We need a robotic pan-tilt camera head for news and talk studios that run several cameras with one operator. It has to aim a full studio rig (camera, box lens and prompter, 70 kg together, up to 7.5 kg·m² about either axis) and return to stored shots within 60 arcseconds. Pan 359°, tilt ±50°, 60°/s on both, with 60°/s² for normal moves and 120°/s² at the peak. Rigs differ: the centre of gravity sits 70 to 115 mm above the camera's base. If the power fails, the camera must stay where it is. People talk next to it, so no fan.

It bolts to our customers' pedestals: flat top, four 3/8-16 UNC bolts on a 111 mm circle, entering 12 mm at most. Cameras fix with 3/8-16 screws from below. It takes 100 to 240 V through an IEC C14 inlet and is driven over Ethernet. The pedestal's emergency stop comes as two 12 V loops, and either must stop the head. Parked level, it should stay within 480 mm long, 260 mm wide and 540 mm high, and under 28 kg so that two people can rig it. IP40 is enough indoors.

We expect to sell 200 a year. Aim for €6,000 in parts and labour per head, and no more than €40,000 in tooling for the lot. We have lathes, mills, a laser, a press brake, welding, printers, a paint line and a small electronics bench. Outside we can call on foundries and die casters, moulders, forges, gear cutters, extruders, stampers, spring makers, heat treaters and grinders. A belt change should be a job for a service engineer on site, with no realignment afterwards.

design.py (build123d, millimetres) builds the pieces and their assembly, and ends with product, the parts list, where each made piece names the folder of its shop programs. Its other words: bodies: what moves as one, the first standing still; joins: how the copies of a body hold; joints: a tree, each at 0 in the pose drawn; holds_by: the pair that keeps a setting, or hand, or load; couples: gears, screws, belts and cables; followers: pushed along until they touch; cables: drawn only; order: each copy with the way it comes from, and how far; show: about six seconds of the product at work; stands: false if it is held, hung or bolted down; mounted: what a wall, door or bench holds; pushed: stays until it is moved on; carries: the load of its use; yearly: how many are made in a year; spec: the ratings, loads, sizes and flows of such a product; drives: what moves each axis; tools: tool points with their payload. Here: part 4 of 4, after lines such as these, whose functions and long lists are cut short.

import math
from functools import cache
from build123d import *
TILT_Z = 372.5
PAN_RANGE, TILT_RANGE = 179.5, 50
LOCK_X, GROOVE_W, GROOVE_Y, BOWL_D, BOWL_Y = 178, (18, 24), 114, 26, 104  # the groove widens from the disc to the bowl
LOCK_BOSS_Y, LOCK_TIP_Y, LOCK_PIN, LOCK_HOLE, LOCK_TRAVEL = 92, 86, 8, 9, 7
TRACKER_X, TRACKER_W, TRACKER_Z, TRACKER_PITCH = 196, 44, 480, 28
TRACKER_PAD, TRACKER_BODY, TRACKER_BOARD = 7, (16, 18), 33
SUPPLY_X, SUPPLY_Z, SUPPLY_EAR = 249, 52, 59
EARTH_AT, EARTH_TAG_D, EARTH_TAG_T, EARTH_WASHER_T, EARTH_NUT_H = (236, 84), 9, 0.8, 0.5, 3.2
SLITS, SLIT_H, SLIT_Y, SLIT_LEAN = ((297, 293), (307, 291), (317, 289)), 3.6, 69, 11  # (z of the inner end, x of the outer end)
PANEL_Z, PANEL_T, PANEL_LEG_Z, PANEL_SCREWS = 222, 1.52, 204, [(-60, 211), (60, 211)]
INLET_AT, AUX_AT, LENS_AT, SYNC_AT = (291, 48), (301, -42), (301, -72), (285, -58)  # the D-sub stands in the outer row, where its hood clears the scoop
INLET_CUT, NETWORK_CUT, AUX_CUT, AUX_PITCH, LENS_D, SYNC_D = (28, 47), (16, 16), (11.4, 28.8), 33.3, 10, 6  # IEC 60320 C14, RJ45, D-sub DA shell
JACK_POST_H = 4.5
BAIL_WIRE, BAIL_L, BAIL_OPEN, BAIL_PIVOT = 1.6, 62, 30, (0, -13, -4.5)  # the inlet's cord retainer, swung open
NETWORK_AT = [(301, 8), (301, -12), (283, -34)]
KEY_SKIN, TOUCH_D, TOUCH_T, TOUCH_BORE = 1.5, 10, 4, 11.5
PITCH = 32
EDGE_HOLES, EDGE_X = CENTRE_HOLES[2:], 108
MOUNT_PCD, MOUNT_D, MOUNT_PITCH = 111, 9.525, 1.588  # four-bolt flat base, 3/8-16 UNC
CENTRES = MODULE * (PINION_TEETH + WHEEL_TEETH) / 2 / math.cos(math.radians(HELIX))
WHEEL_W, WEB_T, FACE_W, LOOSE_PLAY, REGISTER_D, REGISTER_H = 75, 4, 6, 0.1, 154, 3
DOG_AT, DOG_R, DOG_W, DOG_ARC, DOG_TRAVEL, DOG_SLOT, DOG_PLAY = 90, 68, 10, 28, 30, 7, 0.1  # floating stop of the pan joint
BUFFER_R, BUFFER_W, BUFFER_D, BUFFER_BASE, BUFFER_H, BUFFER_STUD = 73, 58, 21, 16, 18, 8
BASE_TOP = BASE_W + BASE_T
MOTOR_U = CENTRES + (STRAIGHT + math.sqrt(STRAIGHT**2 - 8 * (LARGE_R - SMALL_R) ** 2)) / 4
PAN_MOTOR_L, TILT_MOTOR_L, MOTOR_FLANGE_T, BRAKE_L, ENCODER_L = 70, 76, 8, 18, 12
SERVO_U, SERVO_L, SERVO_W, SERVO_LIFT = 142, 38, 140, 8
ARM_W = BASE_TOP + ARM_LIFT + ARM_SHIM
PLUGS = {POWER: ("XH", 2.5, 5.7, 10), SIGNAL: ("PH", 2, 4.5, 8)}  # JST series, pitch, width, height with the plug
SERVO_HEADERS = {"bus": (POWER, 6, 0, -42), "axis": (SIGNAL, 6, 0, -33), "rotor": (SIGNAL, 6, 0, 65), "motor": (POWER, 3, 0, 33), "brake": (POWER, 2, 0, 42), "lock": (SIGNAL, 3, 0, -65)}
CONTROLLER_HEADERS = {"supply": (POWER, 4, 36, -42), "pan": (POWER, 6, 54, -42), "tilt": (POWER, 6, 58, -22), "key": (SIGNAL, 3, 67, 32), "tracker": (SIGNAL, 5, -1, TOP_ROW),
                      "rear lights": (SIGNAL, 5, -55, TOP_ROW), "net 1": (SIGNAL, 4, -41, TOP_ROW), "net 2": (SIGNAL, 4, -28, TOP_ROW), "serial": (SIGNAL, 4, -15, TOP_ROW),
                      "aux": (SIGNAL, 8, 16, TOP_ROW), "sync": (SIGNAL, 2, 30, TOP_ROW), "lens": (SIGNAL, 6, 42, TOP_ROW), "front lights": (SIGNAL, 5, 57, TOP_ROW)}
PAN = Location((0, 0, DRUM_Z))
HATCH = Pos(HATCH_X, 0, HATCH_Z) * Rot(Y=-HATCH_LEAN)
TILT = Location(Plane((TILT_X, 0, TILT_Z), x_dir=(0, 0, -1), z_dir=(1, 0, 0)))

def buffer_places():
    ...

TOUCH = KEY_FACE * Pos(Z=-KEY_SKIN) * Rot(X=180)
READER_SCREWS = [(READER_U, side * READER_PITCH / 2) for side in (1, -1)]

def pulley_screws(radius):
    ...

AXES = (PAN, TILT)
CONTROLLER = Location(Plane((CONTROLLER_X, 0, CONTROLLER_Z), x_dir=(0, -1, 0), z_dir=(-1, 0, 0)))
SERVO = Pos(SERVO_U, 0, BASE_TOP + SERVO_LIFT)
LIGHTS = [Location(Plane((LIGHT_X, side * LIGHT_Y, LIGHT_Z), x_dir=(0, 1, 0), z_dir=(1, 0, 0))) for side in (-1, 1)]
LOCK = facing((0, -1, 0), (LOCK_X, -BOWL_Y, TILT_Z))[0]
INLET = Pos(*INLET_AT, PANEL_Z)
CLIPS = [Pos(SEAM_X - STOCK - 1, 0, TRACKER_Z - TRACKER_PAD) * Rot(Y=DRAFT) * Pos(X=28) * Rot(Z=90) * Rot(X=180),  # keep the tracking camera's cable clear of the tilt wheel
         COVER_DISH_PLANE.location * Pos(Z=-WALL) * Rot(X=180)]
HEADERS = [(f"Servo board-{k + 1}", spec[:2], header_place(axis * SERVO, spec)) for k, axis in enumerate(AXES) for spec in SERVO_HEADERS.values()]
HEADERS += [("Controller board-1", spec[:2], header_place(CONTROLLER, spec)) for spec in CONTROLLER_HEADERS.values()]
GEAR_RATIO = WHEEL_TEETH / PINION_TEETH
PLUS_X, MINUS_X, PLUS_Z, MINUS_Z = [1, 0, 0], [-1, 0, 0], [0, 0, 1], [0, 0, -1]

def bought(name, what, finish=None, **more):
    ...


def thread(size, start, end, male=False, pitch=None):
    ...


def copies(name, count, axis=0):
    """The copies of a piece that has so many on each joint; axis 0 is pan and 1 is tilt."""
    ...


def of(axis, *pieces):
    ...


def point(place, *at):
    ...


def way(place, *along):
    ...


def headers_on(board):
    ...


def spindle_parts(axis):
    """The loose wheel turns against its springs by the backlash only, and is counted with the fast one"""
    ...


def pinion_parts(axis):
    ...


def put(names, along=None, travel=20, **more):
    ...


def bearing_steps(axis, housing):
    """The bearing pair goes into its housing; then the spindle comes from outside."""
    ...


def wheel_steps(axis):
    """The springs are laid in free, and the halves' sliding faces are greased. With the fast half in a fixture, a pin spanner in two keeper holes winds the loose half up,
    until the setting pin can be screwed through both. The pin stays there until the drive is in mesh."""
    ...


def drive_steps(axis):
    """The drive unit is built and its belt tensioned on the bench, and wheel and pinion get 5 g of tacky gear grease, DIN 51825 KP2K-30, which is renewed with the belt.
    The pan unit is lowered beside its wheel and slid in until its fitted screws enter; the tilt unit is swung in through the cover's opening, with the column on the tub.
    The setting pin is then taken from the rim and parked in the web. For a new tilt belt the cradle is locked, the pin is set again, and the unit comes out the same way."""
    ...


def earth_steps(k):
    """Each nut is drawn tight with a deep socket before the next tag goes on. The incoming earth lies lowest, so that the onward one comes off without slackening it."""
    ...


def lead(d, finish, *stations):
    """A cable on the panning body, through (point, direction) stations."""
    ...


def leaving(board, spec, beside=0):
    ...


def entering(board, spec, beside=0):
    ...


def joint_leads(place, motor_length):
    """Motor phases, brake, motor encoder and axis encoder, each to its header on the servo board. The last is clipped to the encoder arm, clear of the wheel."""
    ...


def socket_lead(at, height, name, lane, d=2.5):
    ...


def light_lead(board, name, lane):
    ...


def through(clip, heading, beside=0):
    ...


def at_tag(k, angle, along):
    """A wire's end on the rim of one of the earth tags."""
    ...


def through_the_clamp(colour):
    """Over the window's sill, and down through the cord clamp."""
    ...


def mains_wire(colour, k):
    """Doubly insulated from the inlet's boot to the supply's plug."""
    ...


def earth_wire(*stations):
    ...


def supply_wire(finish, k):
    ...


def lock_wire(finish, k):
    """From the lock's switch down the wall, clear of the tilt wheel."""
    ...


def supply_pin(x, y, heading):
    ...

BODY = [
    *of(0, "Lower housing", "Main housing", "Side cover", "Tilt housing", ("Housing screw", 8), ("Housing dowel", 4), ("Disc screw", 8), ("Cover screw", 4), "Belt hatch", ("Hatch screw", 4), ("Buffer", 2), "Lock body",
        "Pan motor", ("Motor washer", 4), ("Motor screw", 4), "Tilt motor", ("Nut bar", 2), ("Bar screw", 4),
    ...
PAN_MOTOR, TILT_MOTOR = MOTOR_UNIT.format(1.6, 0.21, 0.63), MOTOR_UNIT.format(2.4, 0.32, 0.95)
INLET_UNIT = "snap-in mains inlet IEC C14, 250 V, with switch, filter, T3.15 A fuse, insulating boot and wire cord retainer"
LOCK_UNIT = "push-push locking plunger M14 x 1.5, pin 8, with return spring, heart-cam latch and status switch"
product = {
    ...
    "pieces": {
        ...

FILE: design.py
        **bought("Tilt motor", TILT_MOTOR, "black paint", material="aluminium", grams=700),
        **bought("Tilt motor shaft", TILT_MOTOR, "steel", material="steel", grams=270),
        **bought("Motor pulley", "timing pulley HTD 3M, 15 teeth, for a belt 15 wide, bore 6.35", "aluminium", material="aluminium", threads=[thread(3, point(at, 0, 0, 0), point(at, 0, 0, -4.9)) for at in pulley_screws(8)]),
        **bought("Belt", "timing belt HTD 330-3M-15", "black rubber", material="rubber", grams=12),
        **bought("Board pillar", "hexagon pillar M3 x 8, male and female", "brass", material="brass", threads=[thread(3, (0, 0, 0), (0, 0, -6), True), thread(3, (0, 0, SERVO_LIFT), (0, 0, 1.5))]),
        **bought("Encoder ring", "magnetic ring of an absolute encoder, 80 x 106", "blackened steel", material="steel", grams=90),
        **bought("Encoder reader", "read head of an absolute encoder, 20 bit, BiSS, 5 V 0.13 A", "black plastic", material="plastic", grams=8, threads=[thread(3, (*at, ARM_W), (*at, ARM_W - 6.5)) for at in READER_SCREWS]),
        **bought("Lead clip", "nylon P-clip for a cable of 4.2, 6 wide, for M3", "white plastic", material="PA6", grams=0.3),
        **bought("Buffer", "elastomer profile damper 21 x 18, 10 J in a stroke of 9, with an M5 screw", "black rubber", material="TPE", grams=7, threads=[thread(5, (0, 0, 0), (0, 0, -BUFFER_STUD), True)]),
        **bought("Lock body", LOCK_UNIT, "blackened steel", material="steel", grams=20, threads=[thread(14, (0, 0, 0), (0, 0, LOCK_BOSS_Y - BOWL_Y - 2), True, 1.5)]),
        **bought("Lock pin", LOCK_UNIT, "#55595f paint", material="steel", grams=15),
        **bought("Power supply", "enclosed power supply, 100 to 240 V AC in, 48 V 4.2 A 200 W out, conduction cooled", "aluminium", material="aluminium", grams=420),
        **bought("Earth tag", "ring terminal M4 for an earth wire", "tin", material="copper"),
        **bought("Toothed washer", "toothed lock washer DIN 6798 A, M4", "zinc steel", material="steel"),
        **bought("Mains inlet", INLET_UNIT, "black plastic", material="plastic", grams=45),
        **bought("Cord retainer", INLET_UNIT, "chrome", material="stainless steel", grams=3),
        **bought("Loom clip", "rubber-lined P-clip DIN 3016, 15 x 12, for M5", "blackened steel", material="steel", grams=7),
        **bought("Network socket", "snap-in RJ45 panel socket", "black plastic", material="plastic", grams=8),
        **bought("Auxiliary socket", "D-sub socket, high density, 26 poles", "zinc steel", material="steel", grams=12, threads=[thread(3, (0, side * AUX_PITCH / 2, 0), (0, side * AUX_PITCH / 2, 5)) for side in (1, -1)]),
        **bought("Jack post", "jack post for a D-sub socket, M3, male and female", "chrome", material="brass", threads=[thread(3, (0, 0, 0), (0, 0, -6), True), thread(3, (0, 0, JACK_POST_H), (0, 0, 1.5))]),
        **bought("Window grommet", "rubber grommet strip for a wall of 4", "black rubber", material="rubber", grams=5),
        **bought("Cable clip", "self-adhesive push-in cable clip, 12 x 12", "white plastic", material="plastic", grams=1),
        **bought("Cord clamp", "screw-down cable clamp for three wires up to 3.4", "white plastic", material="PA6", grams=1),
        **bought("Lens socket", "round panel socket, 12 poles, M10 x 0.75", "chrome", material="brass", grams=6, threads=[thread(LENS_D, (0, 0, 0), (0, 0, 9), True, 0.75)]),
        **bought("Lens socket nut", "panel nut M10 x 0.75", "chrome", material="brass", threads=[thread(LENS_D, (0, 0, 0), (0, 0, 2.5), False, 0.75)]),
        **bought("Sync socket", "micro BNC panel socket, M6 x 0.5", "chrome", material="brass", grams=3, threads=[thread(SYNC_D, (0, 0, 0), (0, 0, 9), True, 0.5)]),
        **bought("Sync socket nut", "panel nut M6 x 0.5", "chrome", material="brass", threads=[thread(SYNC_D, (0, 0, 0), (0, 0, 2.5), False, 0.5)]),
        **{f"{kind} {poles}": {"bought": f"JST {PLUGS[kind][0]} header with its plug, {poles} poles", "finish": "white plastic", "material": "plastic", "grams": 1} for kind, poles in sorted({size for _, size, _ in HEADERS})},
        **bought("Status light pipe", "light pipe 3 x 20", "#6fe04a plastic", material="PC"),
        **bought("Touch sensor", "capacitive touch sensor, 10 mm, 3.3 V, for a wall of 1 to 3", "black plastic", material="plastic", grams=1),
        **bought("Tracking camera", "tracking camera module with eight infrared lamps, 5 V 2 W", "#15161a plastic", material="plastic", grams=20),
    },
    "bodies": {
        "foot": ["Foot-1", *copies("Foot screw", 6), *spindle_parts(0)],
        "body": BODY,
        "platform": ["Platform-1", *copies("Slot liner", 2), "Jacking screw-1", "Jack pad-1", "Pad ring-1"],
        "cradle": ["Tilt flange-1", "Back plate-1", *spindle_parts(1), *of(0, ("Flange screw", 6), ("Centre screw", 3), ("Side screw", 2), ("Side washer", 2), "Stop lug", ("Lug dowel", 2), ("Lug screw", 3))],
        "pan pinion": pinion_parts(0),
        "tilt pinion": pinion_parts(1),
        "pan rotor": ["Pan motor shaft-1", "Motor pulley-1", *copies("Pulley screw", 2)],
        "tilt rotor": ["Tilt motor shaft-1", "Motor pulley-2", *copies("Pulley screw", 2, 1)],
        "lock": ["Lock pin-1"],
        "retainer": ["Cord retainer-1"],
        "stop dog": [*of(0, "Stop dog", ("Dog washer", 2), ("Dog screw", 2)), *copies("Buffer", 2, 1)],
    },
    # The screws of both joints and both drives, and the lock, go in with medium threadlocker, which is not listed
    "joins": [
        *[[f"Housing dowel-{k + 1}", ("Lower housing-1", "Main housing-1")[k // 2], "press"] for k in range(4)],
        *[[f"Spindle dowel-{k + 1}", f"Spindle-{k // 2 + 1}", "press"] for k in range(4)],
        *[[copy, "Stop lug-1", "press"] for copy in copies("Lug dowel", 2)],
        *[[f"Arm pillar-{k + 1}", f"Drive plate-{k // 2 + 1}", "press"] for k in range(4)],
        *[[copy, "Platform-1", "glue"] for copy in copies("Slot liner", 2)],
        *[[copy, board, "solder"] for board in ("Servo board-1", "Servo board-2", "Controller board-1") for copy in headers_on(board)],
        *[[copy, "Connector panel-1", "snap"] for copy in ["Mains inlet-1", *copies("Network socket", 3)]],
        *[[copy, "Pod-1", "glue"] for copy in ["Front light guide-1", "Rear light guide-1", *copies("Status light pipe", 2)]],
        ["Touch sensor-1", "Standby key-1", "glue"],
        ["Panel seal-1", "Connector panel-1", "glue"],
        *[[copy, "Side cover-1", "glue"] for copy in copies("Cable clip", 2)],
    ],
    "joints": [
        {"name": "pan", "type": "hinge", "on": "foot", "moves": "body", "at": [0, 0, 0], "axis": PLUS_Z, "range": [-PAN_RANGE, PAN_RANGE]},
        {"name": "tilt", "type": "hinge", "on": "body", "moves": "cradle", "at": [0, 0, TILT_Z], "axis": PLUS_X, "range": [-TILT_RANGE, TILT_RANGE]},
        *[{"name": f"{name} {part}", "type": "hinge", "on": "body", "moves": f"{name} {part}", "at": point(place, u, 0, BASE_TOP), "axis": way(place, 0, 0, 1)}
          for name, place in zip(("pan", "tilt"), AXES) for part, u in (("pinion", CENTRES), ("rotor", MOTOR_U))],
        # Fine height, clamped by both side screws. The coarse steps, a pitch apart, are made by moving screws to other holes, and the jacking screw levels the deck
        {"name": "height", "type": "slide", "on": "cradle", "moves": "platform", "at": [EDGE_X, 0, EDGE_HOLES[0]], "axis": PLUS_Z, "range": [0, PITCH], "holds_by": ["Side washer-1", "Slot liner-1"]},
        {"name": "lock", "type": "slide", "on": "body", "moves": "lock", "at": point(LOCK, 0, 0, 0), "axis": [0, 1, 0], "range": [0, LOCK_TRAVEL], "holds_by": ["Lock pin-1", "Lock body-1"]},  # goes in only with the cradle level
        {"name": "retainer", "type": "hinge", "on": "body", "moves": "retainer", "at": point(INLET, *BAIL_PIVOT), "axis": PLUS_X, "range": [-BAIL_OPEN, 0], "holds_by": ["Cord retainer-1", "Mains inlet-1"]},
        {"name": "stop dog", "type": "hinge", "on": "foot", "moves": "stop dog", "at": point(PAN, 0, 0, WHEEL_W), "axis": PLUS_Z, "range": [-DOG_TRAVEL, DOG_TRAVEL]},
    ],
    "followers": [{"joint": "stop dog", "between": ["Buffer-3", "Lower housing-1"], "pushed": True}, {"joint": "stop dog", "between": ["Buffer-4", "Lower housing-1"], "pushed": True}],
    "couples": [
        {"follows": "pan pinion", "drive": "pan", "ratio": GEAR_RATIO, "between": ["Pinion shaft-1", "Wheel-1"]},
        {"follows": "tilt pinion", "drive": "tilt", "ratio": -GEAR_RATIO, "between": ["Pinion shaft-2", "Wheel-2"]},
        *[{"follows": f"{name} rotor", "drive": f"{name} pinion", "between": [f"Motor pulley-{n}", f"Large pulley-{n}"], "belt": f"Belt-{n}"} for n, name in ((1, "pan"), (2, "tilt"))],
    ],
    # 60 : 1 at 85% efficiency. The rated 7.5 kg m2 is 26 times the rotor's inertia, and each brake holds 36 Nm at its joint.
    # The wheels' flanks carry 850 MPa at the rated tilt and 1170 at the peak; at 54 HRC they bear 1150 without end, and 1800 now and then.
    # The load is balanced with the lock pin in: the tilt servo floats the cradle within the pin's play, and the two status lamps show from its current which end is heavy.
    # It won't leave that mode with more than its rated 16 Nm out of balance. A run into a buffer at full speed then brings 7 J.
    "drives": [
        {"joint": "pan", "by": ["Pan motor-1", "Pan motor shaft-1"], "rated": 10.7, "peak": 32, "speed": 60, "brake": True},
        {"joint": "tilt", "by": ["Tilt motor-1", "Tilt motor shaft-1"], "rated": 16, "peak": 48, "speed": 60, "brake": True},
    ],
    "tools": [{"on": "Platform-1", "at": [0, 0, TILT_Z], "payload_kg": 70}],  # the load's centre of gravity is set on the tilt axis

    # Mains 100 to 240 V, 175 W: inlet with switch and T3.15 A fuse -> sleeved brown and blue wires, held by the cord clamp -> power supply.
    # Earth: inlet -> stud on the connector panel -> stud on the side cover -> cord clamp -> earth screw in the tub -> power supply.
    # The outside cables swing with the body. The retainer holds the mains plug in, the signal leads are tied to the bar, and the loom clip takes the pull of all into the cover.
    # 48 V, 4.2 A: power supply -> two red and two black wires -> controller board -> both stop relays -> one bus cable to each servo board (48 V, CAN, and a 48 V enable wire).
    # Braking energy: a chopper behind the relays switches 34 ohms (80 W) across the drives' rail at 52 V, through a thermal fuse; the processor watches both.
    # 12 V, 0.7 A (lens, stop loop), 5 V, 1 A (tracking camera, lights) and 3.3 V, 0.35 A (processor, network switch, touch key): converters on the controller board.
    # 12 V (gate drive), 5 V, 0.3 A (both encoders) and 3.3 V (processor) on each servo board, from its own converters.
    # Pan motor, 1.6 A peak, and tilt motor, 2.4 A peak: the three-phase bridge of their servo board, which measures 4 A either way, by the orange cables.
    # Brakes, 48 V 0.13 A each: two switches in series on that board, one the processor's and one the enable wire's, by the red cables.
    # A brake lifts only while its servo holds the axis, and no key frees it. A dead head stays braked; 90 N on the rig, 0.4 m out, pushes it through the brake.
    # Motor encoders and axis encoders: BiSS inputs of the same board, by the grey six-core cables. The motor's count of turns tells pan +182 from -178. There is no fan.
    # Lock switch: an input of the tilt servo board, which keeps within the pin's play while the pin is in.
    # Stop: the pedestal's buttons open two 12 V loops of opposite polarity, which come in by the auxiliary socket. Each holds a monitored relay; either cuts the drives' 48 V and enable, and the brakes close.
    # On a fixed mount, two links in the plug close the loops.
    # Eight poles of the auxiliary socket and six of the lens socket are wired, and a cable of several cores is one lead
    # Every electric part rides on the panning body, so no cable crosses a joint.
    "cables": [
        mains_wire("brown", 1),
        mains_wire("blue", 0),
        earth_wire(((INLET_AT[0] + 5, 41, PANEL_Z + 34), PLUS_Z), ((INLET_AT[0] + 4, 30, 267), (0, -1, 0)), ((INLET_AT[0] + 2, 19, 256), MINUS_Z), at_tag(2, 0, (-0.6, 0, -1))),
        earth_wire(at_tag(3, 180, (-0.7, -0.4, 1)), at_tag(4, 0, (0, -1, -0.3))),
        earth_wire(at_tag(5, 90, (0.3, 0.4, 1)), ((284, 6, 258), (0.5, 1, 0.5)), ((287, 20, 266), (-0.3, 1, 0.6)), *through_the_clamp("green"), ((243, 52, 198), (-0.6, 1, -0.4)),
                   ((212, 90, 190), (-1, 0.3, -0.1)), ((180, 94, 166), MINUS_Z), ((210, 90, 142), (1, -0.1, -0.1)), ((EARTH_AT[0] + 6, 84, 110), MINUS_Z), at_tag(0, 0, (-0.3, 0, -1))),
        earth_wire(at_tag(1, 270, (0, -0.3, 1)), ((SUPPLY_X - 9, 68, 122), PLUS_Z), ((SUPPLY_X - 8, 54, 137), (0, -1, 0)), supply_pin(-6, 40, -1)),
        *[supply_wire(finish, k) for k, finish in enumerate(("red rubber", "red rubber", "black rubber", "black rubber"))],
        lead(4.5, "black rubber", leaving(CONTROLLER, CONTROLLER_HEADERS["pan"]), ((219, -64, 209), (-0.7, -0.7, -0.9)), ((194, -88, 194), (-1, -0.3, -0.1)), ((170, -92, 173), MINUS_Z), ((193, -90, 152), (1, 0.1, 0)), ((208, -88, 152), (1, 0.1, 0)),
             ((228, -82, 132), MINUS_Z), ((209, -70, 112), (-1, 0.4, 0)), ((163, -50, 112), (-1, 0.4, 0)), entering(PAN * SERVO, SERVO_HEADERS["bus"])),
        lead(4.5, "black rubber", leaving(CONTROLLER, CONTROLLER_HEADERS["tilt"]), ((222, -76, 250), (0, -1, 0.4)), ((224, -98, 274), PLUS_Z), ((228, -78, 294), (0, 1, 0)), ((228, -58, 274), MINUS_Z), ((221, -50, 242), (-0.6, 0.4, -1)), entering(TILT * SERVO, SERVO_HEADERS["bus"])),
        *joint_leads(PAN, PAN_MOTOR_L),
        *joint_leads(TILT, TILT_MOTOR_L),
        lock_wire("white rubber", 0),
        lock_wire("black rubber", 1),
        *[socket_lead(at, 24, name, lane) for at, name, lane in zip(NETWORK_AT, ("net 1", "net 2", "serial"), (7, -2, -10))],
        socket_lead(AUX_AT, 14 + PANEL_T, "aux", -18, 3),
        socket_lead(SYNC_AT, 16, "sync", -25, 2),
        socket_lead(LENS_AT, 16, "lens", -31, 3),
        light_lead(LIGHTS[0], "front lights", (-36, 276)),
        light_lead(LIGHTS[1], "rear lights", (24, 279)),
        lead(2, "grey rubber", (point(TOUCH, 0, 0, TOUCH_T), MINUS_X), ((241, -85, 375), MINUS_X), ((230, -77, 355), (0, 0.4, -1)), ((233, -68, 310), MINUS_Z), entering(CONTROLLER, CONTROLLER_HEADERS["key"])),
        lead(2.5, "grey rubber", ((TRACKER_X + TRACKER_BODY[0] / 2, 0, 470.5), PLUS_X), ((218, 0, 470.5), PLUS_X), through(CLIPS[0], 1), ((246, 0, 446), (0.2, 0, -1)), through(CLIPS[1], 1), ((233, 1, 322), MINUS_Z), entering(CONTROLLER, CONTROLLER_HEADERS["tracker"])),
    ],
    "order": [
        *bearing_steps(0, "Lower housing-1"), *wheel_steps(0), *drive_steps(0),
        put("Belt hatch-1", way(HATCH, 0, 0, -1)), put(copies("Hatch screw", 4), way(HATCH, 0, 0, -1)),
        put("Power supply-1", PLUS_Z, 60), put("Toothed washer-1", PLUS_Z, 60), put("Earth tag-1", PLUS_Z, 60), put("Earth tag-2", PLUS_Z, 60),
        put([*copies("Supply screw", 2), "Earth screw-1"], PLUS_Z, 70), put(copies("Housing dowel", 2), PLUS_Z),
        {"group": "column", "steps": [
            put("Main housing-1"), put(copies("Housing dowel", 2, 1), PLUS_X),
            {"group": "tilt bearing", "steps": [*bearing_steps(1, "Tilt housing-1"), *[put(f"Buffer-{k + 1}", way(TILT * at, 0, 0, 1), 12) for k, at in enumerate(buffer_places())]]},
            put("@tilt bearing", MINUS_X, 100), put(copies("Disc screw", 8), MINUS_X), *wheel_steps(1), put(["Lock body-1", "Lock pin-1"], [0, -1, 0], 40)]},
        put("@column", PLUS_Z, 60), put(copies("Housing screw", 8), MINUS_Z, 80), *drive_steps(1),
        {"group": "cover", "steps": [
            put("Side cover-1"), put("Window grommet-1", in_place="threaded"),  # the strip is pressed onto the window's edge
            *[put(f"Cable clip-{k + 1}", way(at, 0, 0, 1), 10) for k, at in enumerate(CLIPS)], put("Cord clamp-1", MINUS_X), put(copies("Cord screw", 2), MINUS_X), *earth_steps(1),
            put(["Tie bar-1", "Loom clip-1"], PLUS_X), put([*copies("Tie screw", 2), "Loom screw-1"], PLUS_X),
            {"group": "panel", "steps": [
                put("Connector panel-1"), put("Lens socket-1", MINUS_Z), put("Lens socket nut-1", PLUS_Z), put("Sync socket-1", MINUS_Z), put("Sync socket nut-1", PLUS_Z),
                put("Auxiliary socket-1", PLUS_Z), put(copies("Jack post", 2), MINUS_Z), *earth_steps(0),
                put(["Mains inlet-1", "Cord retainer-1"], MINUS_Z, 60), put(copies("Network socket", 3), MINUS_Z, 60), put("Panel seal-1", PLUS_Z, 40)]},
            put("@panel", PLUS_X, 30), put(copies("Panel screw", 2), PLUS_X),
            {"group": "pod", "steps": [
                put("Pod-1"), *[put(f"{name} light guide-1", path=[[-4, side * 4, 4 * math.tan(math.radians(SLIT_LEAN))], [-40, 0, 0]]) for name, side in (("Front", 1), ("Rear", -1))],
                put(copies("Status light pipe", 2), PLUS_X, 25), put(copies("Light board", 2), MINUS_X, 30), put(copies("Light screw", 4), MINUS_X, 30)]},
            put("@pod", PLUS_X, 60), put(copies("Pod screw", 4), MINUS_X, 70),
            {"group": "key", "steps": [put("Standby key-1"), put("Touch sensor-1", MINUS_X)]}, put("@key", MINUS_X, 70), put(copies("Key screw", 2), MINUS_X, 55),
            {"group": "controller", "steps": [put("Controller board-1"), put(headers_on("Controller board-1"), MINUS_X)]},
            put("@controller", MINUS_X, 70), put(copies("Controller screw", 4), MINUS_X, 60),
            # The tracking camera rides on the cover, by two screws that are left finger-tight; its lead is clipped and plugged in here.
            put("Tracking camera-1", MINUS_X, 30), put("Tracker bezel-1", PLUS_Z), put(copies("Bezel screw", 2, 1), PLUS_Z)]},
        put("@cover", PLUS_X, 100), put(copies("Cover screw", 4), MINUS_X, 100),  # in service, tilting the cradle bares each of these screws
        put(copies("Bezel screw", 2), PLUS_Z),
        put("Back plate-1", MINUS_X), put(copies("Centre screw", 3), MINUS_X, 35),
        {"group": "platform", "steps": [put("Platform-1"), put("Slot liner-1", [0, -1, 0]), put("Slot liner-2", [0, 1, 0]), put("Jacking screw-1", MINUS_X, 30),
                                        {"group": "pad", "steps": [put("Jack pad-1"), put("Pad ring-1", MINUS_X, 10)]}, put("@pad", PLUS_X, 15)]},
        put("@platform", MINUS_X, 40), *[put(f"Side {piece}-{n}", [0, side, 0], 35) for n, side in ((1, -1), (2, 1)) for piece in ("washer", "screw")],
    ],
    "show": [
        {"move": {"pan": -70, "tilt": 20}, "seconds": 1.5},
        {"move": {"pan": 20, "tilt": -40}, "seconds": 1.5},
        {"move": {"pan": 115, "tilt": 35}, "seconds": 1.8},
        {"move": {"pan": 0, "tilt": 0}, "seconds": 2},
    ],
    "carries": [{"on": ["Platform-1"], "newtons": 687}],
    "stands": False,
    "mounted": ["Foot-1"],
    "spec": {"size": [436, 235, 490], "grams": 22500, "volts": 230, "watts": 175, "ip": 40, "mates": [["Foot-1", f"PCD {MOUNT_PCD}"]],
             "loads": [{"joint": "pan", "newton_metres": 32}, {"joint": "tilt", "newton_metres": 48}]},
}
